**Background**

A rental firm hires out welding cells to steel fabricators for a few months at a time. It needs a six-axis welding robot arm with its torch, on a short floor track. Units are moved often, re-levelled on each site and run by changing crews for two shifts a day. We need 400 a year, in the middle of the price range.

**Goals**

- Carry 20 kg, centred up to 80 mm ahead of the tool flange and 50 mm off its axis.
- Reach 1.65 m to the wrist centre.
- Turn at 175°/s on the three main axes and 360, 360 and 500°/s on the wrist axes, each moving alone.
- Turn the base ±180° and tilt the wrist ±120°, as a bare arm.
- Travel 800 mm along the track at 1.8 m/s.
- Return the wire to a taught seam within ±0.5 mm.
- Weld with 1.2 mm wire at up to 250 A. Sites have no cooling water.
- Hold still when power fails. A crew must be able to free each arm joint with the drives off.
- Start without recalibration after 30 days unplugged.

**Constraints**

- Floor space for track and carriage: 2.5 × 0.85 m. Total mass: 1,100 kg.
- Concrete floors, uneven by up to 10 mm, with M16 anchors.
- Indoors, 5 to 40 °C, with spatter and grinding dust.
- Tool flange to ISO 9409-1-40-4-M6.
- The firm's cabinet holds the 400 V drives, 24 V supply and stop circuit. It connects by one 36-pin M40 plug and one 17-pin M23 plug.
- The welding set's hose ends in an M10×1 thread.
- The maker is a general machine builder. It can't grind gear flanks, and its tumbler takes only small parts.

**Design reasoning**

**What the stretched arm asks of the shoulder**

The hardest static case is the arm stretched level with 20 kg on it. I choose a lower arm of 700 mm and an upper arm of 795 mm, offset 115 mm at the elbow, on a shoulder 150 mm ahead of the base axis. Reach is 150 + 700 + √(795² + 115²) = 1,653 mm. The load then hangs 1.68 m from axis 2 and asks 196 N × 1.68 m = 329 Nm. I estimate another 680 Nm for the arm's own weight, so the shoulder must hold about 1,010 Nm.

A longer arm on a fixed base could replace the track. It would need 0.4 m more reach, and by the same estimate the shoulder torque would rise to about 1,270 Nm. The track keeps the arm short, so I keep the track.

A 9 Nm motor through a 161:1 cycloidal reducer gives 9 × 161 × 0.8 = 1,160 Nm, and I rate it at 1,150 Nm. That covers the load without a spring balancer, which would be one more thing to maintain on hire. The motor's 13 Nm brake holds 2,090 Nm. Cycloidal reducers bring their own main bearings, so arm and frame need no bearing seats there. Axis 3 uses 4 Nm through 141:1, rated at 450 Nm.

Base, frame, lower arm and tube are ductile iron. Taking only the lower arm's two side walls, 7 mm thick and about 65 mm wide, the section modulus is about 75,000 mm³. So 1,010 Nm gives 13 MPa, and the 3,000 Nm peak gives 40 MPa. Arm housing, gear case and wrist castings are A356, because weight there costs shoulder torque. At 400 a year sand patterns suit these shapes. They ask for about 1.5° of draft, about 4 mm of stock on machined faces and openings that hold the cores.

**A full circle at the base, with cables inside**

Cables outside the base would wind up over ±180°, so they rise through the middle. That calls for a hollow 35:1 reducer, with its motor beside it driving a 28 to 110 spur pair. An acetal liner with a 50 mm bore keeps the harnesses off the steel.

A fixed stop pin would cost range. With a 32 mm pin and a 24 mm lug meeting at a radius of 223 mm, half of each adds up to 28 mm, or 7° lost each way. My pin tips 24° to either side in a slot, and a rubber pad stands it up again. Its pivot has a pulling thread, so a bent pin can be changed.

**Drives for a slim wrist**

Motors 5 and 6 could sit in the wrist. Their 5.4 kg would load the shoulder with 80 Nm there, against about 40 Nm near the elbow, and they would stand in the spatter. I put all three 1.6 Nm wrist motors behind the upper arm, close to the elbow axis. Two coaxial shafts run through the tube to the wrist. Each drives a 41 to 28 spur pair and a 3 to 52 hypoid pair, 53.3:1 in all with the 20 to 90 motor stage. The hypoid pair gives 17:1 in one mesh.

The load's moment is 34 Nm at most about axes 4 and 5, against ratings of 50 and 58 Nm. Axis 6 sees 10 Nm against 20 Nm, where its gearing is the limit and not its motor. The tube carries about 200 Nm at its front bearing. Its journal there is 60 mm outside and 44 mm inside, which gives 13 MPa.

Since flanks can't be ground after hardening, I cut each spur gear of the arm 0.05 modules thin to leave room for growth and run-out. At axis 4's last mesh that means 0.1 mm of play on a radius of 63.5 mm. With the wrist bent square, the wire would move up to 0.76 mm. So the idler there runs in two eccentric bushes, tied by a hexagon rod and turned through a port until the tightest spot has no play. Motors 1, 4, 5 and 6 have 0.4 mm of play round their pilots and are pushed into mesh before they are tightened.

Hypoid and mitre gears are bought as lapped pairs. Drive shafts are turned C45, and the wrist's axle, cross shaft and flange are 42CrMo4 with ground seats.

**A short track that stays covered**

Two box beams on four sleepers carry size 30 profile rails. Rail and rack seats are milled after welding. The energy chain lies inside the bed, where a chain alongside would take floor space and catch spatter.

Arm, load and carriage come to about 575 kg. The drive's 2,500 N peak accelerates them at 4.3 m/s², so reaching 1.8 m/s and stopping again takes 0.75 m of the 0.8 m stroke. A 1.3 kW motor drives the carriage through a 7:1 gearbox and a module 2 pinion with 30 teeth.

For overturning I allow 6 kNm at the floor: 3 kNm from axis 2, and about 3 kN of sideways shove at the shoulder's height of 0.91 m. Each loaded rail block then sees about 11 kN, against its 38.7 kN rating. Each levelling screw sees up to 7.5 kN.

Covers are laser-cut and folded sheet. They are too large to tumble, so their outer edges are broken 0.3 mm by hand.

**A torch that goes back to the same point**

The torch sits 30° off the flange axis, and its neck bends another 22° to reach into corners. With no water, the neck is thick copper: 70 mm² carries 250 A at 3.6 A/mm². Phenolic, a glass-silicone jacket and a mica tube insulate the outside. One pin locates the torch in its clamp and another locates the neck in the body, so both go back to the same tool point.

**Cables, brakes and position**

Power and signals run in separate harnesses from two sockets at the track's end to the base, then up to the elbow. The power inlet uses all 36 pins and the signal inlet 14 of 17. Neither harness runs along the tube. Inside the base, one board reads the six resolvers of the arm and counts their turns on a battery. Another has a release button for each arm joint, sunk in a guard plate.

**Building and servicing it**

The bed is welded and machined, then gets its rails, rack and carriage. Frame, base reducer and base are joined from below, and the lower arm follows. The upper arm is built on the bench: bearings go into the warm gear case, then tube, shafts, gears and motor plate, and last the wrist. Dowels locate every joint from saddle to robot feet. Each oil room has plugs for filling and draining.

**Check against the brief**

The model that follows has none of the changes asked for below, and all of them hold up its release.

- Payload: met at axis 2 by the static figures, 1,010 Nm against 1,150 Nm. At axis 3 the load takes 191 of the 450 Nm, and the upper arm's own weight must still be added. The link masses are estimates.
- Reach: met, 1,653 mm.
- Ranges: met, ±180° and ±120°. Near the track and floor the controller must stop the arm earlier.
- Axis speeds: missed for axis 2, to be tested for the others. Axis 2 needs 4,700 rpm from a motor rated near 3,000. That motor's own voltage there is 9 Nm × 492 rad/s / (√3 × 6 A) = 426 V, above its 400 V supply. It must be wound for 4,700 rpm, and its higher current worked out for drive, wires and pins. Axes 1, 3 and 6 and the track need 4,000 rpm or more, so the torque left there must be worked out first. Axes 5 and 6 can't both run at full speed in every direction, since motor 6 would need about 7,600 rpm.
- Track: 800 mm is met, with 840 mm between buffers. 1.8 m/s is to be tested, as it needs 4,000 rpm.
- Return within ±0.5 mm: missed by the sum, still to be tested, and my main worry. Play in the spur and hypoid pairs of axis 5 adds up to about 0.84 mm at the wire when the load reverses, and other axes add to it. The spur pair at the wrist must get a split, sprung gear and the hypoid pair a closer mesh. How close it can run when warm has to be tested, and it will cost friction.
- 1.2 mm wire: met, with a 1.4 mm bore in the tip and 1.7 mm in the liner.
- 250 A without water: to be tested for temperature.
- Holding: met, with 2,090 Nm against 1,010 Nm on axis 2, 846 Nm on axis 3, where the lever is 0.7 m shorter, and at least 67 Nm against 34 Nm in the wrist. Freeing joints: met for the six arm axes while the cabinet gives 24 V. The track has no button. It must get one too, as its brake would hold the carriage against anyone it had pinned.
- 30 days unplugged: to be tested for the arm, where the 7 Ah battery allows an average of 9.7 mA once. It can't be recharged, so its change interval must be worked out. Missed for the track: nothing on it counts its motor's turns while it is unplugged, so the carriage must be referenced again. The arm's resolver board must count the track motor's turns too, which takes a seventh input and more of the battery.
- Floor space: met, 2,211 × 736 mm with sockets, before the mating plugs.
- Mass: met by estimate, 975 kg.
- Uneven floor: met. The screws give 11.9 mm.
- Flange, anchors, plugs and hose thread: met, with four M6 on a 40 mm circle, 18 mm anchor bores, 36 and 17 pins, and M10×1.
- Dust, temperature and two-shift life: to be tested. At 80 °C the gear case grows about 0.054 mm away from the tube bearings, out of 0.06 mm of shrink fit. A ring may be 0.015 mm under size and so come loose, so the bore must be made smaller.
- Frequent moves: not shown. The bed must get lifting points for the 975 kg.
- Price: not costed.

One more open point: at full speed the carriage brings 930 J to a buffer. The buffer's bracket is meant to bend, and must then be replaced. Whether it stops the carriage within the 140 mm of rail and rack beyond has to be worked out.

design.py (build123d, millimetres) builds the pieces and their assembly, and ends with product, the parts list, where each made piece names the folder of its shop programs. Its other words: bodies: what moves as one, the first standing still; joins: how the copies of a body hold; joints: a tree, each at 0 in the pose drawn; stops: copies that meet at the end of a range; couples: gears, screws, belts and cables; followers: pushed along until they touch; order: each copy with the way it comes from, and how far; show: about six seconds of the product at work; stands: false if it is held, hung or bolted down; mounted: what a wall, door or bench holds; pushed: stays until it is moved on; bends: pressed aside as the other moves; yearly: how many are made in a year; spec: the ratings, loads, sizes and flows of such a product; drives: what moves each axis; tools: tool points with their payload; harnesses: wires and cables with their ends, holds and runs, cut to length. Part 1 of 6:

FILE: design.py
"""Six-axis welding robot (20 kg, 1.65 m reach) with a MIG torch, on a covered floor track."""

import math
from functools import cache, partial
from math import acos, atan2, cos, degrees, hypot, pi, radians, sin, sqrt, tan
from typing import NamedTuple

from build123d import *


# ---------------------------------------------------------------- axes
SHOULDER_X, SHOULDER_Z = 150, 445
LOWER_ARM, ELBOW_RISE, UPPER_ARM, FLANGE_X = 700, 115, 795, 85
POSE = {"track": 65, "axis 1": 10, "axis 2": -2, "axis 3": -13, "axis 4": -12, "axis 5": 46, "axis 6": 13}
# the track's range is from buffer to buffer; the controller keeps 20 off each
RANGE = {"track": (-420, 420), "axis 1": (-180, 180), "axis 2": (-95, 155), "axis 3": (-180, 75),
         "axis 4": (-400, 400), "axis 5": (-120, 120), "axis 6": (-400, 400)}

# ---------------------------------------------------------------- shop practice
DRAFT, STOCK = 1.5, 4  # on castings
TOOLING_HOLE = 6.5  # takes the screws that hold a piece on the mill
PRESS, LIGHT_PRESS, SLIP = 0.03, 0.02, 0.05  # on the diameter; the light one for hardened hubs on shafts of 14 to 20
SNUG = 0.01  # interference of a bearing's outer ring, and of a pinion that goes warm onto a motor's shaft
SHRINK = 0.06  # of the tube's bearings, which go into the gear case at 120 C and are still tight in it at 80 C
WRIST_SHRINK = 0.04  # likewise, of the outer rings in the nose ring and the wrist covers
SLEEVE_PRESS = 0.09  # of the seal sleeve, which is still oil-tight in the tilt housing at 80 C
END_FLOAT = 0.5  # behind the outer ring of a bearing that doesn't locate its shaft
MESH_PLAY = 0.4  # round the pilots of motors 1, 4, 5 and 6: each is pushed into mesh at the tightest spot, then screwed tight
PITCH = {3: 0.5, 4: 0.7, 5: 0.8, 6: 1, 8: 1.25, 10: 1.5, 12: 1.75, 16: 2}
CLEARANCE = {3: 3.4, 4: 4.5, 5: 5.5, 6: 6.6, 8: 9, 10: 11, 12: 13.5, 16: 18}
COUNTERBORE = {3: 6.5, 4: 8, 5: 10, 6: 11, 8: 15, 10: 18, 12: 20, 16: 28}
CAP_HEAD = {3: (5.5, 2.5), 4: (7, 3), 5: (8.5, 4), 6: (10, 5), 8: (13, 6), 10: (16, 8), 12: (18, 10), 16: (24, 14)}  # across, key
BUTTON_HEAD = {5: (9.5, 2.75, 3), 6: (10.5, 3.3, 4)}  # across, high, key
GASKET_T, GASKET_GAP = 1.5, 1.2  # free, and squeezed by a fifth
CORD_RECESS = {1.5: (1.9, 1.15), 2: (2.6, 1.5)}  # an O-ring's cord: its recess wide and deep, for a squeeze of a quarter
SHIM_T = 0.5  # nominal; the fitter picks the one that sets the mesh or the preload
KEY_SIZES = {3: (3, 1.8, 1.4), 4: (4, 2.5, 1.8), 5: (5, 3, 2.3), 6: (4, 2.5, 1.6)}  # DIN 6885 A by width, the 6 in its low form: high, seat, keyway
KEY_GRIP = 0.02  # of a P9 slot
DIAMOND_LANDS, DIAMOND_FLANK = {6: 1, 8: 1, 12: 2}, 30  # a diamond pin's two lands by its diameter, and the angle of its flanks
EDGE_BREAK = 0.3  # on the cut edges that a hand meets; drawn where they are dressed by hand, as these pieces are too large to tumble

# ---------------------------------------------------------------- track, about the middle of its bed
TRACK_HALF = 1095
FEET_X = (-750, -250, 250, 750)
SLEEPER_W, SLEEPER_T, SLEEPER_HALF, SLEEPER_Z = 152.4, 38.1, 340, 9
SLEEPER_TOP = SLEEPER_Z + SLEEPER_T
LEVEL_Y, LEVEL_THREAD, LEVEL_PITCH = 295, 36, 2
PLATE_T, SHEET_T, BRACKET_T, COVER_T = 12.7, 3.04, 4.76, 1.9
BEAM_W, BEAM_H, BEAM_WALL, BEAM_CORNER, BEAM_Z, RAIL_Y = 76.2, 152.4, 9.525, 12, 94.2, 162
BEAM_HALF = TRACK_HALF - BRACKET_T - PLATE_T
BED_Y, TROUGH_Y, BEAM_TOP = RAIL_Y + BEAM_W / 2, RAIL_Y - BEAM_W / 2, BEAM_Z + BEAM_H
TABLE_Z, TABLE_T, TABLE_L, TABLE_W = 450, 19.05, 1030, 736
RISER_W, RISER_H, RISER_Y, RISER_L, SADDLE_L, SADDLE_PAD = 63.5, 101.6, 285, 790, 830, 1.52
SADDLE_TOP = TABLE_Z - TABLE_T - RISER_H
SADDLE_Z = SADDLE_TOP - TABLE_T
RAIL_L, RAIL_PITCH, RAIL_H, BLOCK_H, BLOCK_X = 1960, 80, 26, 45, 340  # size 30 profile rail; rails and rack run on 140 past the buffers
RAIL_HOLES = RAIL_L // RAIL_PITCH + 1
RAIL_Z, RAIL_W, RAIL_SEAT_W, RAIL_SEAT_BAR = SADDLE_Z + SADDLE_PAD - BLOCK_H, 28, 50.8, 23.812
DISC_D, DISC_T = 566, 19.05
BASE_Z = TABLE_Z + DISC_T
COVER_Z, HOOD_L, BEARER_L = 401, 115, 160
COVER_FOLD = [(-222, 336), (-186, COVER_Z), (186, COVER_Z), (222, 336)]
SIDE_COVER_L, SIDE_COVER_FOLD = 2024, [(BED_Y + COVER_T / 2, 202), (BED_Y + COVER_T / 2, 302), (280, 302), (280, 230)]
SKIRT_TOP = TABLE_Z - TABLE_T - SHEET_T / 2
SKIRT_Y = TABLE_W / 2 - 3
SKIRT_FOLD = [(325, SKIRT_TOP), (SKIRT_Y, SKIRT_TOP), (SKIRT_Y, 194)]
TRAY_Z, TRAY_L, LOOP_Y, LOOP_X = 62, 2000, -72, -330
CHAIN_L, CHAIN_LINKS, CHAIN_OUTSIDE, CHAIN_INSIDE, CHAIN_EAR_Y, CHAIN_EAR_T = 850, 18, (54, 34), (46, 25), 33, 4  # from clamp to clamp; wide and high
INLET_Z, INLET_PITCH, TIE_BAR_Z, TIE_BAR_X = 300, 60, 291, 80  # the sockets at the bed's end, and the bar that relieves their cables
TIE_Y, TIE_INSET, TIE_HOLE, MOTOR_TIE_X = (50, 145, 240), 10, 8, -345  # cable ties along the saddle's rear edge, and under it
# an angle on that edge roofs the harnesses where they pass under the top cover
ROOF_L, ROOF_T, ROOF_TIE = 214, 1.52, 22
ROOF_FOLD = [(-19, ROOF_T / 2), (35, ROOF_T / 2), (35, -18)]
TRAY_FOLD = [(-46, 34), (-46, SHEET_T / 2), (46, SHEET_T / 2), (46, 34)]
BUFFER_D, BUFFER_L, BUFFER_Z = 50, 60, 358
BUFFER_X = RISER_L / 2 + RANGE["track"][1] + BUFFER_L
STOP_X, STOP_Z, STOP_BLOCK, STOP_T = 910, 135, (140, 50.8, 63.5), 38.1
BUFFER_Y = BED_Y + STOP_BLOCK[1] + STOP_T / 2
DRIVE_X, DRIVE_Y, DRIVE_BOX = 60, 25, 110
DRIVE_Z = SADDLE_Z - DRIVE_BOX / 2
RACK_MODULE, RACK_TEETH, RACK_BAR, TRACK_TEETH, TRACK_RATIO = 2, 181, 25.4, 30, 7
RACK_SEAT_BAR, RACK_SEAT_T, RACK_LEDGE = (1140, 38.1, 14.287), 10, 12.7
RACK_Y = TROUGH_Y - RACK_SEAT_T - RACK_BAR / 2
RACK_L, RACK_Z = RACK_TEETH * pi * RACK_MODULE, DRIVE_Z - RACK_MODULE * TRACK_TEETH / 2
CABLE_HOLE = (-462, 290, 64)  # x, y, diameter

# ---------------------------------------------------------------- base
FOOT_R, FOOT_T, FOOT_ANGLES = 260, 34, (0, 120, 240)
FLOOR_Z, FLOOR_T, DECK_Z, DECK_T, DECK_HOLE = 7, 9, 90, 20, 80
DRUM = [(0, FLOOR_Z), (229, FLOOR_Z), (226, 88, 4), (190, 108), (139, 126), (137, 140, 2), (126, 140, 2), (124, DECK_Z + STOCK, 3), (0, DECK_Z + STOCK)]
DRUM_ROOM = [(0, FLOOR_Z + FLOOR_T), (219, FLOOR_Z + FLOOR_T, 4), (217, 82, 4), (186, 99), (136, 116, 4), (133, DECK_Z - DECK_T, 6), (0, DECK_Z - DECK_T)]
RIB_ANGLES = [side * angle for side in (1, -1) for angle in range(18, 163, 24)]
BOX_X, BOX_Y, BOX_Z, BOX_WALL_X = -360, 160, 170, -242
BOX_MOUTH = (136, 28, 150)  # half width, from z, to z
HATCH = [(-230, -55, 20), (-110, -55, 10), (-110, -108, 30), (108, -108, 90), (108, 108, 90), (-110, 108, 30), (-110, 55, 10), (-230, 55, 20)]
PANEL_X = BOX_X - GASKET_GAP
PANEL_FOLD = [(SHEET_T / 2, 12), (SHEET_T / 2, BOX_Z - SHEET_T / 2), (24, BOX_Z - SHEET_T / 2)]
SOCKETS = {"Power": (40, 95, 62), "Signal": (25, 95, 122)}  # thread, y, z
BOARD_T, STANDOFF_L, BOARD_Y, BUTTON_PITCH, SWITCH_H = 1.6, 10, -55, 20, 5
BUTTON_Y, GUARD_H, GUARD_T, GUARD_HOLE = 12, 28, 4.76, 16  # the brake release buttons on their board, and the guard round them
BOARDS = {"Measurement board": (150, 66, 65), "Brake board": (150, 44, 124)}  # long, high, z of its middle
PIN_X, PIN_D, PIN_Z, PIN_TOP, PIN_TONGUE, PIN_BOSS_Z = 223, 32, 108, 206, 14, 126
PIN_FOOT, PIN_FLOOR_Z, PIN_PAD_T, PIN_FACING_T = 14, 81.6, 12, 0.76
PIN_SLOT_HALF, PIN_SLOT_WALL, PIN_SWING = 28, 17, 24
LOCK_SLANT, LOCK_SINK, LOCK_LEAD_D, LOCK_LEAD = 85, 4, 8.5, 27  # the pivot's grub screw goes in from the flat side of the pin's boss, where its drill starts square
DRAIN_ANGLE, DRAIN_R, DRAIN_Z, DRAIN_MOUTH = 72, 88, 72, 226  # the oil of axis 1 leaves through the deck and a drilled rib

# ---------------------------------------------------------------- frame
FRAME_Z, FRAME_R, FRAME_Y, HOUSING_R, FILL_PAD = 183, 150, 56, 134, 8
CENTRE_MODULE, CENTRE_TEETH, CENTRE_PINION, CENTRE_Z, CENTRE_W = 2, 110, 28, 194, 18
MOTOR_1_X, MOTOR_1_Z, MOTOR_2_Y = -CENTRE_MODULE * (CENTRE_TEETH + CENTRE_PINION) / 2, 300, 12
GEAR_ROOM_D, GEAR_ROOM_Z, CABLE_TUBE_D, CABLE_TUBE_BORE, CABLE_TUBE_TOP, SHOULDER_FLOOR = 236, 215, 60, 55, 222, 6
CABLE_WAY, CABLE_LINER, GROMMET_Z = 50, (98, 224), 225  # the liner's bore, and from where to where it runs
BRIDGE_Z, BRIDGE_BAR, BRIDGE_END, BRIDGE_LUG = 287, (104, 6.35, 19.05), 34, (-38, 266, 298)  # a bar on a lug (to x, from z, to z) holds the clamp over axis 1
UPRIGHT = [(48, 222), (140, 205, 20), (244, 222, 24), (250, 330, 80), (270, 400), (40, 400)]
CHIN = [(50, 0), (58, -130), (130, -124, 60), (243, -50, 20), (252, 0), (243, 50, 20), (130, 124, 60), (58, 130)]
SHOULDER_DRAIN_R, SHOULDER_DRAIN_SLANT, POCKET_ANGLES = 104, 8, (0, 60, 120, 180, 237, 303)  # the drain of axis 2 rises through a broad rib under the motor
SHOULDER_STOP_R, SHOULDER_DAMPERS, DAMPER_PAD = 158, (-83, 203), 27
STRIKER_W, STRIKER_H, STRIKER_FOOT, STRIKER_RIB = 24, 42, (84, -90), (22, -170)  # its foot wide, to y; the rib behind it thick, to y
STOP_LUG, STOP_LUG_T = [(-234, 188, 5), (-190, 188), (-190, 280), (-234, 226, 10)], 24  # meets the stop pin, which bends long before it
ELBOW_STOP_R, ELBOW_DAMPERS, ELBOW_LUG = 125, (-54, 236), 37
DAMPER_SIZES = {"Shoulder damper": (50, 30), "Damper": (30, 20)}  # across, long
SHELF_X, SHELF_Y, SHELF_Z, SHELF_W = 20, -152, 238, 40
SHELF_FOLD = [(-BRACKET_T / 2, -46), (-BRACKET_T / 2, -BRACKET_T / 2), (-86, -BRACKET_T / 2)]

# ---------------------------------------------------------------- lower arm, about axis 2
ARM_IN, ARM_PART, ARM_OUT, ARM_WALL, ARM_BEVEL = -125, -133.5, -216, 7, 26
ARM_ROWS = [(-20, 104), (200, 90), (420, 81), (LOWER_ARM + 10, 76)]  # z, half width
SHOULDER_FACE, ELBOW_FACE, HUB_SEAT, PILOT = -101, -118, -131, 4
ARM_WINDOWS = [(0, 74, 100, 38), (-5, 208, 54, 96), (-5, 408, 54, 100), (0, LOWER_ARM - 54, 74, 30)]  # x, z, wide, high
ARM_BOSSES, ZERO_PAD = [(-48, 205), (48, 205), (-46, 405), (46, 405)], -111  # M8, for the user's cables
ARM_CLAMPS, ARM_PAD = [(-8, 120), (-14, 552)], (70, 96, 178, 226)
CLAMP_W, CLAMP_T, SLEEVE_CLAMP_T, TRACK_CLAMP_T, CONDUIT_PITCH = 18, 14, 13, 17, 22

# ---------------------------------------------------------------- arm housing, about axis 3
HOUSING_Y, HOUSING_TOP, HOUSING_LOW, HOUSING_WALL, HOUSING_CORNER = 102, 237, 30, 7, 18
HOUSING_REAR, HOUSING_FRONT, ELBOW_Y, ELBOW_R, ELBOW_BORE, ADAPTER_T, ADAPTER_BOSS = -104, 110, -48, 96, 140, 12, 9
BELLY = [(-98, 70), (-98, -98, 95), (90, -104, 80), (156, -80, 14), (156, 20, 6), (99, 20, 3), (99, 70)]
BELLY_ROOM = [(-91, 70), (-91, -91, 88), (89, -97, 73), (149, -75, 8), (149, 13, 4), (91, 13, 8), (91, 70)]
HOUSING_BOSSES = [(-66, 204), (-60, 138), (72, 204)]  # M8, for the user's equipment, outside the dampers' way
CHIN_HOLE = (60, -26, 56)  # y, z, diameter
ELBOW_CLAMP = (-16, -14)  # y, z

# ---------------------------------------------------------------- tubular shaft unit, about axis 4
PLATE_X, CASE_FLOOR, CASE_FRONT, HUB_X, HUB_R, CARRIER_T, CARRIER_PILOT = 130, 192, 200, 274, 80, 12, 4
CASE_TOP = 128
CASE_SCREWS = [(y, z) for y in (-88, 88) for z in (-63, 108)]
CASE_DOWELS = [(-92, -46), (92, 91)]
MOTOR_TEETH, WHEEL_TEETH, IDLER_TEETH, TUBE_TEETH = 20, 90, 17, 127  # module 1
IDLER_ANGLE, MOTOR_ANGLES = 100, {4: -5, 5: 146, 6: -15}
MESH_X, MESH_W, TUBE_WHEEL_X = {6: 133, 5: 147, 4: 160}, 10, 173
TUBE_REAR, BELL_X, TUBE_FRONT, TUBE_FLAT, TUBE_PILOT = 195, 288, 570, 38, 44
BELL_WALL, BELL_ROOT = 14, 1.5  # the bell's back wall carries the forearm, and a radius blends it into the seal's journal
# The idler's two bushes are eccentric, and a hexagon rod through the hollow idler ties them alike. With the motor plate on, a socket key
# turns the rod through a port until the tightest spot of axis 4 has no play; there they cure in slow retaining compound
BUSH_D, BUSH_L, BUSH_FLOOR, BUSH_THROW, IDLER_REAR, IDLER_BOSS_X = 38, 12, 2.5, 0.2, 136, 211
IDLER_D, IDLER_BORE, ROD_FLATS, ROD_PLAY, ROD_L = 14, 5.2, 4, 0.1, 84
IDLER_FLOAT = 0.2  # behind the outer ring of each of its bearings, which slide into the bushes
IDLER_NOSE = 9.98  # its front journal, which no press reaches: it slides into its bearing on retaining compound
TUBE_BEARINGS = (CASE_FRONT, HUB_X - CARRIER_PILOT - 18)  # 40 degrees, back to back, preloaded over two steel spacers
WAVE_SPRING, WAVES, WAVE_FREE, WAVE_FITTED = (16.8, 21.6, 0.3), 3, 2.8, 1.6  # bore, outside, strip; it preloads the inner shaft's bearings

# ---------------------------------------------------------------- wrist, about its centre
NECK_X, FORK_X, GEAR_FLOOR, BULKHEAD_X, OIL_ROOM_X = TUBE_FRONT - UPPER_ARM, -194, -166, -154, -90
FORK_ROWS = [(FORK_X - 8, 76, 57, 32), (-150, 75, 64, 30), (-70, 69, 66, 22), (0, 66, 66, 16)]  # x, half width, half height, corner
FORK_R, FORK_Y, FORK_GAP, FORK_WALL, FORK_THROAT, THROAT_CORNER, WHEEL_ROOM = 68, 66, 32, 7, -76, 10, 100
SIDE_MODULE, SHAFT_TEETH, SIDE_TEETH, SIDE_ANGLE, SIDE_HUB = 1.5, 41, 28, 24, 8
SIDE_CENTRES = SIDE_MODULE * (SHAFT_TEETH + SIDE_TEETH) / 2
PINION_Y, HYPOID_OFFSET = SIDE_CENTRES * cos(radians(SIDE_ANGLE)), SIDE_CENTRES * sin(radians(SIDE_ANGLE))
PINION_REAR, THRUST_X, NEEDLE_X, TEETH_X, PINION_TIP = FORK_X - SIDE_HUB, GEAR_FLOOR + SIDE_HUB, -68, -49, -27
NEEDLE, RING_THREAD, RING_PITCH, RING_SLOT = (16, 22, 16), 36, 1.5, (4, 3)  # bore, outside, width; the bearing ring's thread, and its slots wide and deep
HYPOID_STARTS, HYPOID_TEETH, HYPOID_LEAD, HYPOID_FLANKS = 3, 52, 11, {-1: 30, 1: 10}  # left-handed; pressure angles behind and ahead
HYPOID_ROOT, HYPOID_PITCH, HYPOID_TIP, HYPOID_RIM = 5.4, 6.8, 7.95, (35, 48.5)  # radii of the pinion, and of the wheel's teeth
HYPOID_RATIO, HYPOID_CLEARANCE, HYPOID_PLAY = HYPOID_TEETH / HYPOID_STARTS, 0.3, 0.04
TILT_R, TILT_Y, TILT_FLOOR, AXLE_D, JOURNAL_D, HUB_D, QUILL_D, QUILL_Y, SLEEVE_SINK = 66, 31, 15, 25, 20, 60, 55, 38, 2.6
TILT_STOP_R, TILT_STOP_D, TILT_GROOVE, TILT_OVERRUN = 57, 8, (11.113, 7), 3  # a pin in the fork ends a groove in the tilt housing, wide and deep
TILT_GROOVE_HALF = RANGE["axis 5"][1] + TILT_OVERRUN - degrees((TILT_GROOVE[0] - TILT_STOP_D) / 2 / TILT_STOP_R)
NOSE_X, NOSE_T, NOSE_END, NOSE_D, NOSE_HALF = 54, 8, 72, 55, 37
WHEEL_Y, WHEEL_T, WHEEL_CIRCLE, TAPER_Y, COVER_R, COVER_Y = 57, 5.5, 46, 70, 61, 96
CROSS_BEARINGS, FLANGE_BEARINGS = (35, 52.5), (37, 55)  # each pair stands back to back
MITRE_MODULE, MITRE_TEETH, MITRE_WIDTH, MITRE_D, MITRE_FACE, MITRE_BORE, MITRE_BACKLASH = 2, 26, 10, 54, 21, 20, 0.005
TOOL_CIRCLE, TOOL_SPIGOT, TOOL_BORE, TOOL_DOWEL, FLANGE_D = 40, 50, 25, 6, 63  # ISO 9409-1-40-4-M6

# ---------------------------------------------------------------- torch, about the flange
TORCH_AT, TORCH_TILT, TORCH_D, TORCH_DISC_T, TORCH_ARM_T, TORCH_CLAMP_L = (190, 38), 30, 38, 12, 17, 32
NECK_D, NECK_WALL, NECK_START, NECK_KNEE, NECK_BEND, NECK_R, NECK_END = 12.7, 2.1, 20, 133, 22, 80, 50
JACKET_D, JACKET_START, JACKET_END, BODY_FRONT, NECK_PIN_D, NECK_PIN_R = 15.9, 52, 33, 42, 2.5, 8.7
INSERT_D, INSERT_END, INSERT_KNURL = 28, 55, (27, 47)  # the brass core of the neck nut
NECK_O_RING, NECK_GROOVE_R, NECK_GROOVE = (12.5, 1.5), 7.5, (30, 32)  # the gas seal's bore and cord, and its groove in the body
NECK_LEAD, NECK_LEAD_ANGLE = 2.5, 15  # the cone on the neck's end that leads it into that seal, to ISO 3601-2
FLATS = {"Neck nut": (32, 40, 60), "Contact tip": (7, 70, 84)}  # for a spanner: across, from z, to z
LINER_D, LINER_BORE, LINER_COLLAR, LINER_START, LINER_END = 4, 1.7, 2, -57, 69.5  # for wire of 1.2


class Motor(NamedTuple):
    """An AC servo motor: its IEC 60072 flange is z = 0, its shaft points to +z and has a DIN 332 centre thread."""
    side: float
    length: float
    flange: float
    pilot: float
    circle: float
    screw: int
    shaft: float
    reach: float
    key: float
    centre: int
    name: str
    grams: int


class Reducer(NamedTuple):
    """A two-stage cycloidal reducer with its own main bearings: the case's seat is z = 0, the output is toward +z."""
    flange_d: float
    flange_t: float
    pilot_d: float
    barrel_d: float
    output_d: float
    output_z: float
    back: float
    ratio: int
    name: str
    grams: int


class Clamp(NamedTuple):
    """Half of a cable clamp, with a bore for the power harness and one for the signals."""
    half_length: float
    thickness: float
    bores: tuple
    places: tuple


CLAMP_KINDS = {"Clamp half": Clamp(33, CLAMP_T, (21, 21), ("shelf", "shin", "knee", "elbow")),
               "Sleeve clamp half": Clamp(33, SLEEVE_CLAMP_T, (19, 12), ("base", "bridge")),
               "Track clamp half": Clamp(37, TRACK_CLAMP_T, (19.5, 14.5), ("tray", "saddle"))}
LARGE = Motor(124, 272, 16, 110, 130, 8, 24, 50, 8, 8, "AC servo motor 2.8 kW 9 Nm 400 V 6 A, resolver, PTC, 24 V brake 13 Nm, shaft seal", 13000)
MEDIUM = Motor(100, 186, 10, 80, 100, 6, 19, 40, 6, 6, "AC servo motor 1.3 kW 4 Nm 400 V 3 A, resolver, PTC, 24 V brake 6 Nm, shaft seal", 6000)
SMALL = Motor(76, 145, 8, 60, 75, 5, 10, 33, 3, 4, "AC servo motor 0.5 kW 1.6 Nm 400 V 1.5 A, resolver, PTC, 24 V brake 2 Nm, shaft seal", 2700)  # shaft to order
MOTORS = {"Large motor": LARGE, "Medium motor": MEDIUM, "Small motor": SMALL}
REDUCER_1 = Reducer(296, 23, GEAR_ROOM_D, 240, 200, FRAME_Z - DECK_Z, 5, 35, "hollow cycloidal reducer 35:1, 1500 Nm", 29000)
REDUCER_2 = Reducer(252, 26, 206, 204, 184, PILOT - SHOULDER_FACE - FRAME_Y, 48, 161, "cycloidal reducer 161:1, 1600 Nm", 22000)
REDUCER_3 = Reducer(190, 42, 146, 150, 132, PILOT - ELBOW_FACE + ELBOW_Y - ADAPTER_T, 4, 141, "cycloidal reducer 141:1, 600 Nm", 9300)
BEARINGS = {"6200": (10, 30, 9, 32), "6804": (20, 32, 7, 18), "6900": (10, 22, 6, 9),
            "3202": (15, 35, 15.9, 66), "7012B": (60, 95, 18, 420), "7904": (20, 37, 9, 36), "7906": (30, 47, 9, 50)}  # bore, outside, width, grams
SEALS = {"Cable tube seal": (CABLE_TUBE_D, 80, 8), "Tube seal": (70, 90, 10), "Fork seal": (HUB_D, 70, FORK_WALL), "Flange seal": (35, 47, 7),
         "Outer shaft seal": (22, 28, 4), "Inner shaft seal": (12, 30, 7)}
THRUST_END, WHEEL_BORE = THRUST_X + BEARINGS["3202"][2], BEARINGS["7904"][1]


# ================================================================ places
WAYS = {"+x": Plane.YZ, "-x": Plane((0, 0, 0), (0, 1, 0), (-1, 0, 0)), "+y": Plane((0, 0, 0), (1, 0, 0), (0, 1, 0)),
        "-y": Plane.XZ, "+z": Plane.XY, "-z": Plane((0, 0, 0), (1, 0, 0), (0, 0, -1))}
SIDES = {-1: "-y", 1: "+y"}
HALF_TURN = (Rot(0, 0, 0), Rot(0, 0, 180))
FLIP = Rot(180, 0, 0)


def at(x, y, z, way="+z", turn=0):
    """A place whose z axis points that way."""
    return Pos(x, y, z) * WAYS[way].location * Rot(0, 0, turn)


def polar(radius, angle, centre=(0, 0)):
    return centre[0] + radius * cos(radians(angle)), centre[1] + radius * sin(radians(angle))


def circle_of(place, radius, angles):
    return [place * Pos(*polar(radius, angle)) for angle in angles]


def evenly(count, first=0):
    return [first + 360 * k / count for k in range(count)]


def point(place, *xyz):
    return list((place * Pos(*(xyz or (0, 0, 0)))).position)


def direction(place, x=0, y=0, z=1):
    return list((place * Pos(x, y, z)).position - place.position)


def facing(place, other):
    """The place, turned so that its x axis points to the other."""
    x, y, _ = point(place.inverse() * other)
    return place * Rot(0, 0, degrees(atan2(y, x)))


def meshing(toward, teeth, mate_teeth, mate_turn=0):
    """The turn at which a gear meshes; toward is the angle at which it lies from its mate."""
    return toward + 180 + (180 + (toward - mate_turn) * mate_teeth) / teeth


TRACK = Pos(-POSE["track"], 0, 0)
CARRIAGE = Pos(0, 0, 0)
BASE = Pos(0, 0, BASE_Z)
FRAME = BASE * Rot(0, 0, POSE["axis 1"])
LOWER = FRAME * Pos(SHOULDER_X, 0, SHOULDER_Z) * Rot(0, POSE["axis 2"], 0)
UPPER = LOWER * Pos(0, 0, LOWER_ARM) * Rot(0, POSE["axis 3"], 0)
GEARS = UPPER * Pos(0, 0, ELBOW_RISE)
TUBE = GEARS * Rot(POSE["axis 4"], 0, 0)
WRIST = TUBE * Pos(UPPER_ARM, 0, 0)
TILT = WRIST * Rot(0, POSE["axis 5"], 0)
SPINDLE = TILT * Rot(POSE["axis 6"], 0, 0) * at(0, 0, 0, "+x")
TOOL = TILT * Rot(POSE["axis 6"], 0, 0) * Pos(FLANGE_X, 0, 0)
TORCH = TOOL * Pos(TORCH_AT[0], 0, TORCH_AT[1]) * Rot(0, TORCH_TILT, 0) * at(0, 0, 0, "+x")
NOZZLE = TORCH * Pos(0, 0, NECK_KNEE) * Rot(NECK_BEND, 0, 0)

BED_SIDES = [TRACK * turn for turn in HALF_TURN]
LEVELLERS = [TRACK * Pos(x, y, 0) for x in FEET_X for y in (-LEVEL_Y, LEVEL_Y)]
BLOCKS = [Pos(x, y, RAIL_Z) for y in (RAIL_Y, -RAIL_Y) for x in (-BLOCK_X, BLOCK_X)]
STOPS = [side * Pos(0, way * BUFFER_Y, 0) for side, way in zip(BED_SIDES, SIDES)]
STOP_BLOCKS = [side * Pos(STOP_X, way * (BED_Y + STOP_BLOCK[1] / 2), STOP_Z) for side, way in zip(BED_SIDES, SIDES)]
TRAY = TRACK * Pos(0, LOOP_Y, TRAY_Z)
RACK = TRACK * Pos(DRIVE_X, RACK_Y, RACK_Z)
RACK_SEAT = TRACK * at(DRIVE_X, TROUGH_Y, RACK_Z + RACK_MODULE - RACK_BAR, "-y")
ROOF = Pos(-SADDLE_L / 2, TIE_Y[1], SADDLE_TOP) * Rot(0, 0, 90)
GREASER = Pos(DRIVE_X, RACK_Y, SADDLE_TOP)
DRIVE = Pos(DRIVE_X, DRIVE_Y, DRIVE_Z)
DRIVE_SHAFT = DRIVE * at(0, 0, 0, "+y", 90 + degrees(POSE["track"] / (DRIVE_Z - RACK_Z)))
PANEL = BASE * Pos(PANEL_X, 0, 0) * Rot(0, 0, 90)
BOARD_AT = {name: BASE * at(PANEL_X + STANDOFF_L, BOARD_Y, z, "+x") for name, (_, _, z) in BOARDS.items()}
BOARD_HOLES = {name: [(a * (long / 2 - 5), b * (high / 2 - 5)) for a in (-1, 0, 1) for b in (-1, 1)] for name, (long, high, _) in BOARDS.items()}
STANDOFFS = [BOARD_AT[name] * Pos(x, y, -STANDOFF_L) for name in BOARDS for x, y in BOARD_HOLES[name]]
BUTTONS = [((k - 2.5) * BUTTON_PITCH, BUTTON_Y) for k in range(6)]
BUTTON_GUARD = BOARD_AT["Brake board"] * Pos(0, 0, -STANDOFF_L - SHEET_T - GUARD_T)
GUARD_STANDOFFS = STANDOFFS[7::2]  # the brake board's upper row
BATTERY = BASE * at(PANEL_X, 45, 90, "+x")
SOCKET_AT = {name: [BASE * at(PANEL_X - SHEET_T, y, z, "-x"), TRACK * at(-TRACK_HALF, LOOP_Y + side * INLET_PITCH / 2, INLET_Z, "-x")]
             for side, (name, (_, y, z)) in zip(SIDES, SOCKETS.items())}
STOP_PIN = BASE * Pos(PIN_X, 0, PIN_Z)
PIVOT_LOCK = STOP_PIN * Pos(-15, 0, 0) * Rot(-LOCK_SLANT, 0, 0) * Pos(0, 0, 13)  # a grub screw that bears on the stop pin's pivot
SHELF = FRAME * Pos(SHELF_X, SHELF_Y, SHELF_Z)
BRIDGE = FRAME * Pos(BRIDGE_END - BRIDGE_BAR[0] / 2, SLEEVE_CLAMP_T + BRIDGE_BAR[1] / 2, BRIDGE_Z)
SHOULDER = FRAME * at(SHOULDER_X, 0, SHOULDER_Z, "-y")
ADAPTER = UPPER * at(0, ELBOW_Y, 0, "-y")
ELBOW_COVER = UPPER * at(0, HOUSING_Y + GASKET_GAP, 0, "+y")
ELBOW_BRACKET = UPPER * Pos(BELLY[3][0], ELBOW_CLAMP[0], ELBOW_CLAMP[1] - CLAMP_T) * Rot(0, 0, 90)
REDUCER_AT = {1: FRAME * at(0, 0, FRAME_Z, "-z"), 2: SHOULDER * Pos(0, 0, FRAME_Y), 3: ADAPTER * Pos(0, 0, ADAPTER_T)}
OUTPUT_AT = {1: BASE * at(0, 0, FRAME_Z, "-z"), 2: LOWER * at(0, -FRAME_Y, 0, "-y"), 3: LOWER * at(0, ELBOW_Y - ADAPTER_T, LOWER_ARM, "-y")}
AXIS_4, TUBE_AXIS, WRIST_AXIS = (link * at(0, 0, 0, "+x") for link in (GEARS, TUBE, WRIST))
IDLER_AT = polar((IDLER_TEETH + TUBE_TEETH) / 2, IDLER_ANGLE)
IDLER_TURN = meshing(IDLER_ANGLE, IDLER_TEETH, TUBE_TEETH, POSE["axis 4"])
IDLER = AXIS_4 * Pos(*IDLER_AT) * Rot(0, 0, IDLER_TURN)
WRIST_MOTORS = {k: polar((MOTOR_TEETH + WHEEL_TEETH) / 2, angle, IDLER_AT if k == 4 else (0, 0)) for k, angle in MOTOR_ANGLES.items()}
MOTOR_AT = {"track": DRIVE * at(-DRIVE_BOX / 2 - 40, 0, 0, "+x", -90), 1: FRAME * at(MOTOR_1_X, 0, MOTOR_1_Z, "-z"),
            2: FRAME * at(SHOULDER_X, MOTOR_2_Y, SHOULDER_Z, "-y", 180), 3: ADAPTER * Pos(0, 0, -ADAPTER_BOSS),
            **{k: AXIS_4 * Pos(*spot, HOUSING_FRONT) for k, spot in WRIST_MOTORS.items()}}
BUSHES = [AXIS_4 * Pos(*IDLER_AT) * Rot(0, 0, IDLER_ANGLE + 90) * at(-BUSH_THROW, 0, x, way) for x, way in ((IDLER_REAR, "+z"), (CASE_FLOOR, "-z"))]
SETTING_PORT = AXIS_4 * Pos(*IDLER_AT) * at(0, 0, HOUSING_FRONT, "-z")
SETTING_PLUG = SETTING_PORT * Pos(0, 0, -1.5)  # sunk under the flange of motor 5
SIDE_ANGLES, WHEEL_TURNS = (SIDE_ANGLE + 180, SIDE_ANGLE), (-POSE["axis 5"], POSE["axis 5"] - POSE["axis 6"] + 180 / MITRE_TEETH)  # axis 5, axis 6
PINION_TURNS = [angle - SIDE_ANGLE + HYPOID_RATIO * turn - start for angle, turn, start in zip(SIDE_ANGLES, WHEEL_TURNS, evenly(HYPOID_STARTS))]
# the teeth on the two shafts stand in line, so that a mating gear slides through the one set to the other
SHAFT_TURNS = [meshing(angle + 180, SHAFT_TEETH, SIDE_TEETH, turn) % (360 / SHAFT_TEETH) for angle, turn in zip(SIDE_ANGLES, PINION_TURNS)]
ROTOR_TURN = {1: -meshing(180, CENTRE_PINION, CENTRE_TEETH), 4: meshing(MOTOR_ANGLES[4], MOTOR_TEETH, WHEEL_TEETH, IDLER_TURN),
              **{k: meshing(MOTOR_ANGLES[k], MOTOR_TEETH, WHEEL_TEETH, POSE["axis 4"] + turn) for k, turn in zip((5, 6), SHAFT_TURNS)}}
ROTOR_AT = {k: place * Rot(0, 0, ROTOR_TURN.get(k, 0)) for k, place in MOTOR_AT.items()}
OUTER_AT, INNER_AT = (TUBE_AXIS * Rot(0, 0, turn) for turn in SHAFT_TURNS)
PINION_BORES = circle_of(WRIST_AXIS, SIDE_CENTRES, SIDE_ANGLES)
PINION_AT = [bore * Rot(0, 0, turn) for bore, turn in zip(PINION_BORES, PINION_TURNS)]
CHEEKS = [WRIST * at(0, 0, 0, way) for way in SIDES.values()]
TILT_HUB, CROSS_SHAFT = (cheek * Rot(0, 0, turn) for cheek, turn in zip(CHEEKS, WHEEL_TURNS))
TILT_STOP = CHEEKS[0] * Pos(-TILT_STOP_R, 0, FORK_Y)
NOSE = TILT * at(0, 0, 0, "+x")
DAMPERS = {"Shoulder damper": circle_of(SHOULDER * Pos(0, 0, FRAME_Y), SHOULDER_STOP_R, SHOULDER_DAMPERS),
           "Damper": [LOWER * at(x, ARM_IN, z, "+y") for x, z in (polar(ELBOW_STOP_R, a, (0, LOWER_ARM)) for a in ELBOW_DAMPERS)]}
# each oil room can be filled, levelled and drained: the plug's piece and place, and how deep its port is drilled
OIL_PORTS = [("Frame", FRAME * Pos(*polar(85, 105), 228), 14), ("Frame", FRAME * Rot(0, 0, -30) * at(0, -FRAME_R, 207, "-y"), 34),  # axis 1: fill, level
             *(("Frame", FRAME * Pos(SHOULDER_X, -20, SHOULDER_Z) * Rot(0, tilt, 0) * Pos(0, 0, HOUSING_R + pad), 48 + pad) for tilt, pad in ((0, FILL_PAD), (-60, 0))),  # axis 2: fill, level
             ("Frame", FRAME * at(SHOULDER_X, FRAME_Y, SHOULDER_Z - SHOULDER_DRAIN_R, "+y") * Rot(-SHOULDER_DRAIN_SLANT, 0, 0), 80),  # axis 2: drain
             ("Gear case", GEARS * at(146, HOUSING_Y - 1, 20, "+y"), 32), ("Gear case", GEARS * at(166, 28, -84, "-z"), 18),  # fill and level, drain
             ("Wrist fork", WRIST * at(-180, 0, 60), 32), ("Tilt housing", TILT * at(-TILT_R, TILT_FLOOR + 6, 0, "-x"), 40),  # either is turned down to drain
             ("Tilt housing", TILT * Pos(7, -10, 5) * Rot(0, 40, 0) * Pos(0, 0, 60), 40)]  # vent
DRAIN = BASE * Rot(0, 0, DRAIN_ANGLE) * Pos(DRAIN_R, 0, DECK_Z)
DRAIN_PLUG = BASE * Rot(0, 0, DRAIN_ANGLE) * at(DRAIN_MOUTH, 0, DRAIN_Z, "+x")
# spare M8 threads in the arm housing, closed by grub screws: for the user's equipment, and on top for two lifting eyes
SPARE_THREADS = ([UPPER * at(x, side * (HOUSING_Y + 3), z, way) for side, way in SIDES.items() for x, z in HOUSING_BOSSES]
                 + [UPPER * Pos(x, 0, HOUSING_TOP + 6) for x in (-60, 20)])
CABLE_SEAL = UPPER * at(BELLY[3][0], *CHIN_HOLE[:2], "+x")
BOOTS = [BOARD_AT["Brake board"] * at(x, y, -STANDOFF_L - SHEET_T, "-z") for x, y in BUTTONS]
TIE_BAR = TRACK * Pos(BRACKET_T - TRACK_HALF, LOOP_Y, TIE_BAR_Z - BRACKET_T)
EARTH_AT = {"Base": [BASE * Pos(BOX_WALL_X, 122, FLOOR_Z + FLOOR_T) * Rot(0, -DRAFT, 0) * at(0, 0, 95, "-x")],
            "Bed": [BED_SIDES[1] * at(BEAM_HALF, 100, z, "-x") for z in (190, 165)]}  # one screw for each lug, on bare metal
INPUT_LENGTH = {"track": 59.5, 2: 95, 3: 54}  # from the motor's flange to the end of its gear
PINION_END = {1: MOTOR_1_Z - CENTRE_Z + 1, **{k: x - HOUSING_FRONT + MESH_W + 1 for k, x in MESH_X.items()}}
PINION_SINK = 12  # for the end screw of axis 1

# washers and shims: bore, outside, thickness, places
WASHERS = {"Axis 1 washer": (9, 28, 3, [ROTOR_AT[1] * Pos(0, 0, PINION_END[1] - PINION_SINK)]),
           "Pinion washer": (4.3, 15, 1.25, [ROTOR_AT[k] * Pos(0, 0, PINION_END[k]) for k in (4, 5, 6)]),
           "Mitre washer": (6.4, 26, 2, [SPINDLE * at(0, 0, MITRE_FACE, "-z")]),
           "Side gear washer": (6.4, 20, 2, [place * at(0, 0, PINION_REAR, "-z") for place in PINION_AT]),
           "Pinion shim": (29, 34.9, SHIM_T, [bore * Pos(0, 0, THRUST_END) for bore in PINION_BORES]),
           "Cross shaft shim": (20.1, AXLE_D, SHIM_T, [CROSS_SHAFT * at(0, 0, CROSS_BEARINGS[0], "-z")]),
           "Mitre shim": (20.1, 35, SHIM_T, [SPINDLE * at(0, 0, FLANGE_BEARINGS[0], "-z")]),
           "Cover shim": (37, 46.9, SHIM_T, [cheek * Pos(0, 0, TAPER_Y + 15.25) for cheek in CHEEKS])}
# O-rings lie round a pilot, in a recess at its bore's mouth: bore, cord, mouths
O_RINGS = {"Large motor O-ring": (LARGE.pilot, 1.5, [MOTOR_AT[k] * FLIP for k in (1, 2)]), "Medium motor O-ring": (MEDIUM.pilot, 1.5, [MOTOR_AT[3] * FLIP]),
           "Small motor O-ring": (SMALL.pilot, 1.5, [MOTOR_AT[k] * FLIP for k in (4, 5, 6)]),
           **{f"Reducer {k} O-ring": (reducer.pilot_d, 2, [REDUCER_AT[k]]) for k, reducer in enumerate((REDUCER_1, REDUCER_2, REDUCER_3), 1)},
           "Carrier O-ring": (95, 1.5, [AXIS_4 * Pos(0, 0, HUB_X)]), "Tube O-ring": (TUBE_PILOT, 1.5, [TUBE_AXIS * Pos(0, 0, TUBE_FRONT)]),
           "Cover O-ring": (WHEEL_ROOM, 1.5, [cheek * Pos(0, 0, FORK_Y) for cheek in CHEEKS]), "Nose O-ring": (NOSE_D, 1.5, [NOSE * Pos(0, 0, NOSE_X)]),
           "Drain O-ring": (8, 1.5, [DRAIN])}

# a cable clamp's z axis runs along the conduits, and its screws come in along -y
CLAMPS = {"tray": TRAY * at(LOOP_X, 0, SHEET_T + TRACK_CLAMP_T, "+x"), "saddle": at(LOOP_X, LOOP_Y, SADDLE_Z - TRACK_CLAMP_T, "-x"),
          "base": BASE * at(-195, 0, FLOOR_Z + SLEEVE_CLAMP_T, "-x", 180), "bridge": FRAME * at(0, 0, BRIDGE_Z, "+z", 180),
          "shelf": SHELF * at(0, -51, CLAMP_T, "+x"),
          **{name: LOWER * at(x, ARM_OUT - 4 - CLAMP_T, z, "+z", 180) for name, (x, z) in zip(("shin", "knee"), ARM_CLAMPS)},
          "elbow": ELBOW_BRACKET * at(0, -51, CLAMP_T, "+x")}
# each end of the energy chain begins at its clamp, with z out of the face that it is screwed to
CHAIN_ENDS = {"bed": TRAY * Pos(LOOP_X + CLAMP_W / 2 + 1, 0, SHEET_T), "carriage": at(LOOP_X + CLAMP_W / 2 + 1, LOOP_Y, SADDLE_Z, "-z")}

# keys by shaft: wide, long, the seat's diameter, and the shaft's place and the key's middle along it for each
KEYS = {"Idler shaft": (4, 18, IDLER_D, [(IDLER, MESH_X[4] + 1)]),
        "Outer shaft": (6, 12, 20, [(OUTER_AT, TUBE_WHEEL_X - 9), (OUTER_AT, UPPER_ARM + FORK_X + 7)]),
        "Inner shaft": (3, 10, 10, [(INNER_AT, MESH_X[6] + 5), (INNER_AT, UPPER_ARM + GEAR_FLOOR - 6)]),
        "Hypoid pinion": (5, 18, 15, [(place, (FORK_X + GEAR_FLOOR) / 2) for place in PINION_AT]),
        "Tool flange": (6, 12, MITRE_BORE, [(SPINDLE, MITRE_FACE + 8)])}


# ================================================================ screws and holes
class Screws(NamedTuple):
    """Screws of one size: each seat is the face under a head, with z out of the work."""
    body: str
    d: int
    length: float
    grip: float
    seats: list
    sink: float = 0
    standard: str = "ISO4762"


class Bore(NamedTuple):
    """A hole from its mouth along -z: "through", "flat", "drill", "ream", "seat" (bored), "pocket" (milled) or "tap"."""
    mouth: Location
    d: float
    depth: float
    kind: str = "through"
    pitch: float = 0
    blind: bool = False


def motor_screws(body, motor, place, length):
    return Screws(body, motor.screw, length, motor.flange, circle_of(place * Pos(0, 0, -motor.flange) * FLIP, motor.circle / 2, evenly(4, 45)))


def clamp_screws(body, *names):
    half, thickness, _, _ = next(kind for kind in CLAMP_KINDS.values() if names[0] in kind.places)
    return Screws(body, 5, 40 if thickness > CLAMP_T else 35, 2 * thickness, [CLAMPS[n] * at(x * (half - 6), thickness, 0, "+y") for n in names for x in (-1, 1)])


def end_screw(axis, motor, length, seat, sink=0):
    """Draws a gear onto the shoulder of its motor's shaft."""
    return {f"Rotor {axis} screw": Screws(f"rotor {axis}", motor.centre, length, seat - motor.reach, [ROTOR_AT[axis] * Pos(0, 0, seat)], sink)}


def washer_screw(body, washer, k=0):
    """Draws a gear and the inner rings behind it against the shoulder of their shaft, which ends 1 short of the washer."""
    _, _, thickness, places = WASHERS[washer]
    return Screws(body, 6, 12, thickness + 1, [places[k] * Pos(0, 0, thickness)], 0, "ISO7380")


def wheel_screws(body, wheel, length, grip, angles):
    return Screws(body, 5, length, grip, circle_of(wheel * Pos(0, 0, WHEEL_Y + WHEEL_T), WHEEL_CIRCLE / 2, angles))


def damper_screws(body, name, d, length):
    grip = DAMPER_SIZES[name][1] - d - 1
    return Screws(body, d, length, grip, [place * Pos(0, 0, grip) for place in DAMPERS[name]], d + 1)


def clamp_studs(name):
    """The feet of the weld studs that carry a clamp where the sheet is too thin for a thread."""
    screws = clamp_screws("", name)
    return [seat * Pos(0, 0, -screws.grip) for seat in screws.seats]


STUDS = {"tray": 45, "base": 35}  # M5
CLAMP_NUTS = [seat for name in STUDS for seat in clamp_screws("", name).seats]
HUB_ANGLES = [202.5 + 22.5 * k for k in range(7)] + [67.5, 90, 112.5]
WHEEL_ANGLES = evenly(8, -22.5)
# Cap screws are of class 12.9, and all but the earth screws go in with thread-locking compound
SCREWS = {
    "Rail screw": Screws("bed", 8, 25, 14, [side * Pos((k - RAIL_HOLES // 2) * RAIL_PITCH, RAIL_Y, RAIL_Z + 14) for side in BED_SIDES for k in range(RAIL_HOLES)], 12),
    "Rack screw": Screws("bed", 8, 25, 16, [RACK * at(x, RACK_BAR / 2 - 16, -13, "-y") for x in range(-540, 541, 120)], 10),
    "Stop screw": Screws("bed", 12, 60, STOP_T, [stop * at(STOP_X + x, way * STOP_T / 2, STOP_Z, SIDES[way]) for stop, way in zip(STOPS, SIDES) for x in (-40, 40)]),
    "End plate screw": Screws("bed", 6, 16, BRACKET_T, [side * at(TRACK_HALF, y, z, "+x") for side in BED_SIDES for y in (-RAIL_Y, RAIL_Y) for z in (130, 220)], 0, "ISO7380"),
    "Side cover screw": Screws("bed", 6, 10, COVER_T, [side * at(x, BED_Y + COVER_T, 213, "+y") for side in BED_SIDES for x in (-950, -500, 0, 500, 950)], 0, "ISO7380"),
    "Top cover screw": Screws("bed", 5, 8, COVER_T, [side * Pos(TRACK_HALF - HOOD_L - 25, y, COVER_Z + COVER_T / 2) for side in BED_SIDES for y in (-140, 140)], 0, "ISO7380"),
    "Bed earth screw": Screws("bed", 6, 12, 1, [place * Pos(0, 0, 1) for place in EARTH_AT["Bed"]]),
    **{f"{name} chain screw": Screws(body, 4, 10, CHAIN_EAR_T, [end * Pos(x, side * CHAIN_EAR_Y, CHAIN_EAR_T) for x in (12, 26) for side in SIDES])
       for name, (body, end) in zip(("Tray", "Saddle"), CHAIN_ENDS.items())},
    "Block screw": Screws("carriage", 8, 25, TABLE_T - SADDLE_PAD, [block * Pos(x, y, SADDLE_TOP - RAIL_Z) for block in BLOCKS for x in (-20, 20) for y in (-20, 20)]),
    "Gearbox screw": Screws("carriage", 8, 35, TABLE_T, [Pos(DRIVE_X + x, DRIVE_Y + y, SADDLE_TOP) for x in (-42, 42) for y in (-42, 42)]),
    "Track motor screw": motor_screws("carriage", MEDIUM, MOTOR_AT["track"], 20),
    "Saddle clamp screw": clamp_screws("carriage", "saddle"),
    "Harness guard screw": Screws("carriage", 5, 10, ROOF_T, [ROOF * Pos(side * ROOF_L / 4, -TIE_INSET, ROOF_T) for side in SIDES], 0, "ISO7380"),
    "Table screw": Screws("carriage", 10, 130, RISER_H + 9, [Pos(x, y, SADDLE_TOP + RISER_H + 9) for y in (RISER_Y, -RISER_Y) for x in (-320, 0, 320)], 11),
    "Skirt screw": Screws("carriage", 6, 12, SHEET_T, [turn * at(x, 340, SKIRT_TOP - SHEET_T / 2, "-z") for turn in HALF_TURN for x in (-450, -150, 150, 450)]),
    "Disc screw": Screws("carriage", 10, 20, DISC_T - 11, circle_of(Pos(0, 0, BASE_Z - 11), FOOT_R, [a + b for a in FOOT_ANGLES for b in (30, 60, 90)]), 11),

    "Foot screw": Screws("carriage", 16, 50, FOOT_T - 2, circle_of(BASE * Pos(0, 0, FOOT_T - 2), FOOT_R, FOOT_ANGLES), 3),
    "Deck screw": Screws("carriage", 12, 35, DECK_T - 2, circle_of(BASE * at(0, 0, DECK_Z - DECK_T + 2, "-z"), 80, evenly(10, 18)), 2),
    "Hatch screw": Screws("carriage", 5, 12, SHEET_T, [BASE * at(x, way * y, FLOOR_Z - SHEET_T, "-z") for x, y in ((-205, 66), (-60, 119), (90, 90)) for way in (-1, 1)], 0, "ISO7380"),
    "Base earth screw": Screws("carriage", 6, 12, 1, [place * Pos(0, 0, 1) for place in EARTH_AT["Base"]]),
    "Panel screw": Screws("carriage", 6, 14, SHEET_T + GASKET_GAP, [BASE * at(PANEL_X - SHEET_T, y, z, "-x") for y in (-145, 145) for z in (30, 88, 146)]),
    "Standoff screw": Screws("carriage", 3, 6, SHEET_T, [place * at(0, 0, -SHEET_T, "-z") for place in STANDOFFS if place not in GUARD_STANDOFFS]),
    "Button guard screw": Screws("carriage", 3, 12, SHEET_T + GUARD_T, [place * at(0, 0, -SHEET_T - GUARD_T, "-z") for place in GUARD_STANDOFFS]),
    "Board screw": Screws("carriage", 3, 6, BOARD_T, [place * Pos(0, 0, STANDOFF_L + BOARD_T) for place in STANDOFFS]),
    "Battery screw": Screws("carriage", 3, 5, 2, [BATTERY * Pos(0, y, 2) for y in (-40, 40)]),
    "Frame screw": Screws("frame", 10, 30, 12, circle_of(REDUCER_AT[1] * Pos(0, 0, 12), 134, [a for a in evenly(12, 15) if abs(a - 180) > 20]), 11),
    "Motor 1 screw": motor_screws("frame", LARGE, MOTOR_AT[1], 25),
    "Motor 2 screw": motor_screws("frame", LARGE, MOTOR_AT[2], 25),
    "Shoulder case screw": Screws("frame", 10, 30, 15, circle_of(REDUCER_AT[2] * Pos(0, 0, 15), 114, evenly(12, 15)), 11),
    "Shoulder damper screw": damper_screws("frame", "Shoulder damper", 16, 40),
    "Elbow damper screw": damper_screws("lower arm", "Damper", 10, 25),
    "Shelf screw": Screws("frame", 6, 12, BRACKET_T, [SHELF * at(x, -BRACKET_T, -30, "-y") for x in (-10, 10)]),
    "Bridge screw": Screws("frame", 6, 16, BRIDGE_BAR[1], [FRAME * at(BRIDGE_LUG[0] - x, SLEEVE_CLAMP_T + BRIDGE_BAR[1], BRIDGE_Z, "+y") for x in (9, 24)]),
    "Bridge clamp screw": clamp_screws("frame", "bridge"),
    "Shelf clamp screw": clamp_screws("frame", "shelf"),
    "Shoulder screw": Screws("lower arm", 10, 45, SHOULDER_FACE - PILOT - HUB_SEAT, circle_of(LOWER * at(0, HUB_SEAT, 0, "-y"), 78, HUB_ANGLES), 6),
    "Elbow screw": Screws("lower arm", 8, 25, ELBOW_FACE - PILOT - HUB_SEAT + 4, circle_of(LOWER * at(0, HUB_SEAT - 4, LOWER_ARM, "-y", 180), 56, HUB_ANGLES), 6),
    "Arm clamp screw": clamp_screws("lower arm", "shin", "knee"),
    "Elbow case screw": Screws("arm housing", 8, 60, 33 + ADAPTER_T, circle_of(REDUCER_AT[3] * Pos(0, 0, 33), 84, evenly(12, 15)), 9),
    "Motor 3 screw": motor_screws("arm housing", MEDIUM, MOTOR_AT[3], 20),
    "Elbow cover screw": Screws("arm housing", 5, 16, 5.5 + GASKET_GAP, circle_of(ELBOW_COVER * Pos(0, 0, 5.5), 85, evenly(6)), 1.5),
    "Bracket screw": Screws("arm housing", 6, 12, BRACKET_T, [ELBOW_BRACKET * at(x, -BRACKET_T, -30, "-y") for x in (-10, 10)]),
    "Elbow clamp screw": clamp_screws("arm housing", "elbow"),
    "Rear cover screw": Screws("arm housing", 5, 16, 6 + GASKET_GAP, [UPPER * at(HOUSING_REAR - GASKET_GAP - 6, y, z, "-x") for y in (-90, 90) for z in (86, 153, 220)], 14),
    "Gear case screw": Screws("arm housing", 8, 70, 56, [AXIS_4 * Pos(y, z, HOUSING_FRONT + 56) for y, z in CASE_SCREWS], 3),
    **{f"Motor {k} screw": motor_screws("arm housing", SMALL, MOTOR_AT[k], 16) for k in (4, 5, 6)},
    "Carrier screw": Screws("arm housing", 5, 16, 6, circle_of(AXIS_4 * Pos(0, 0, HUB_X + 6), 64, evenly(6)), 6),
    "Tube wheel screw": Screws("tube", 5, 25, TUBE_REAR - TUBE_WHEEL_X - 6, circle_of(TUBE * at(TUBE_WHEEL_X + 6, 0, 0, "-x"), 23.5, evenly(6)), 6),
    "Neck screw": Screws("tube", 6, 35, FORK_X - NECK_X - 7, circle_of(WRIST_AXIS * Pos(0, 0, FORK_X - 7), 31, evenly(6, SIDE_ANGLE + 30)), 7),
    "Fork screw": Screws("tube", 6, 20, 8, [WRIST * at(FORK_X - 8, y, z, "-x") for y in (-28, 28) for z in (-45, 45)], FORK_X - NECK_X - 8),
    "Wrist cover screw": Screws("tube", 4, 12, 4, [seat for cheek in CHEEKS for seat in circle_of(cheek * Pos(0, 0, FORK_Y + 4), 55.5, evenly(6, 30))], 16),
    "Tilt hub screw": wheel_screws("tilt housing", TILT_HUB, 45, WHEEL_Y + WHEEL_T - TILT_Y, WHEEL_ANGLES[2:]),
    "Tilt wheel screw": wheel_screws("tilt housing", TILT_HUB, 14, WHEEL_T, WHEEL_ANGLES[:2]),
    "Nose screw": Screws("tilt housing", 5, 16, NOSE_T - 5, [NOSE * Pos(y, z, NOSE_X + NOSE_T - 5) for y in (-22, 22) for z in (-29.5, 29.5)], 5),
    "Cross shaft screw": wheel_screws("cross shaft", CROSS_SHAFT, 30, WHEEL_Y + WHEEL_T - QUILL_Y, WHEEL_ANGLES),
    "Flange mitre screw": washer_screw("flange", "Mitre washer"),
    **{f"Pinion {k} screw": washer_screw(f"pinion {k}", "Side gear washer", k - 5) for k in (5, 6)},
    **end_screw("track", MEDIUM, 25, INPUT_LENGTH["track"] - 7, 7), **end_screw(1, LARGE, 60, PINION_END[1] - PINION_SINK + 3),
    **end_screw(2, LARGE, 50, INPUT_LENGTH[2] - 9, 9), **end_screw(3, MEDIUM, 16, INPUT_LENGTH[3] - 7, 7),
    **end_screw(4, SMALL, 35, PINION_END[4] + 1.25), **end_screw(5, SMALL, 25, PINION_END[5] + 1.25), **end_screw(6, SMALL, 10, PINION_END[6] + 1.25),
    "Tool screw": Screws("flange", 6, 12, 5, circle_of(SPINDLE * Pos(0, 0, FLANGE_X + 5), TOOL_CIRCLE / 2, evenly(4, 45)), 7),
    "Torch arm screw": Screws("flange", 6, 16, 5, [TOOL * at(TORCH_DISC_T - 5, 0, z, "-x") for z in (0, 19)], 12),
    "Torch foot screw": Screws("flange", 6, 35, TORCH_CLAMP_L - 7, [TORCH * Pos(0, y, TORCH_CLAMP_L / 2 - 7) for y in (-42, -58)], 7),
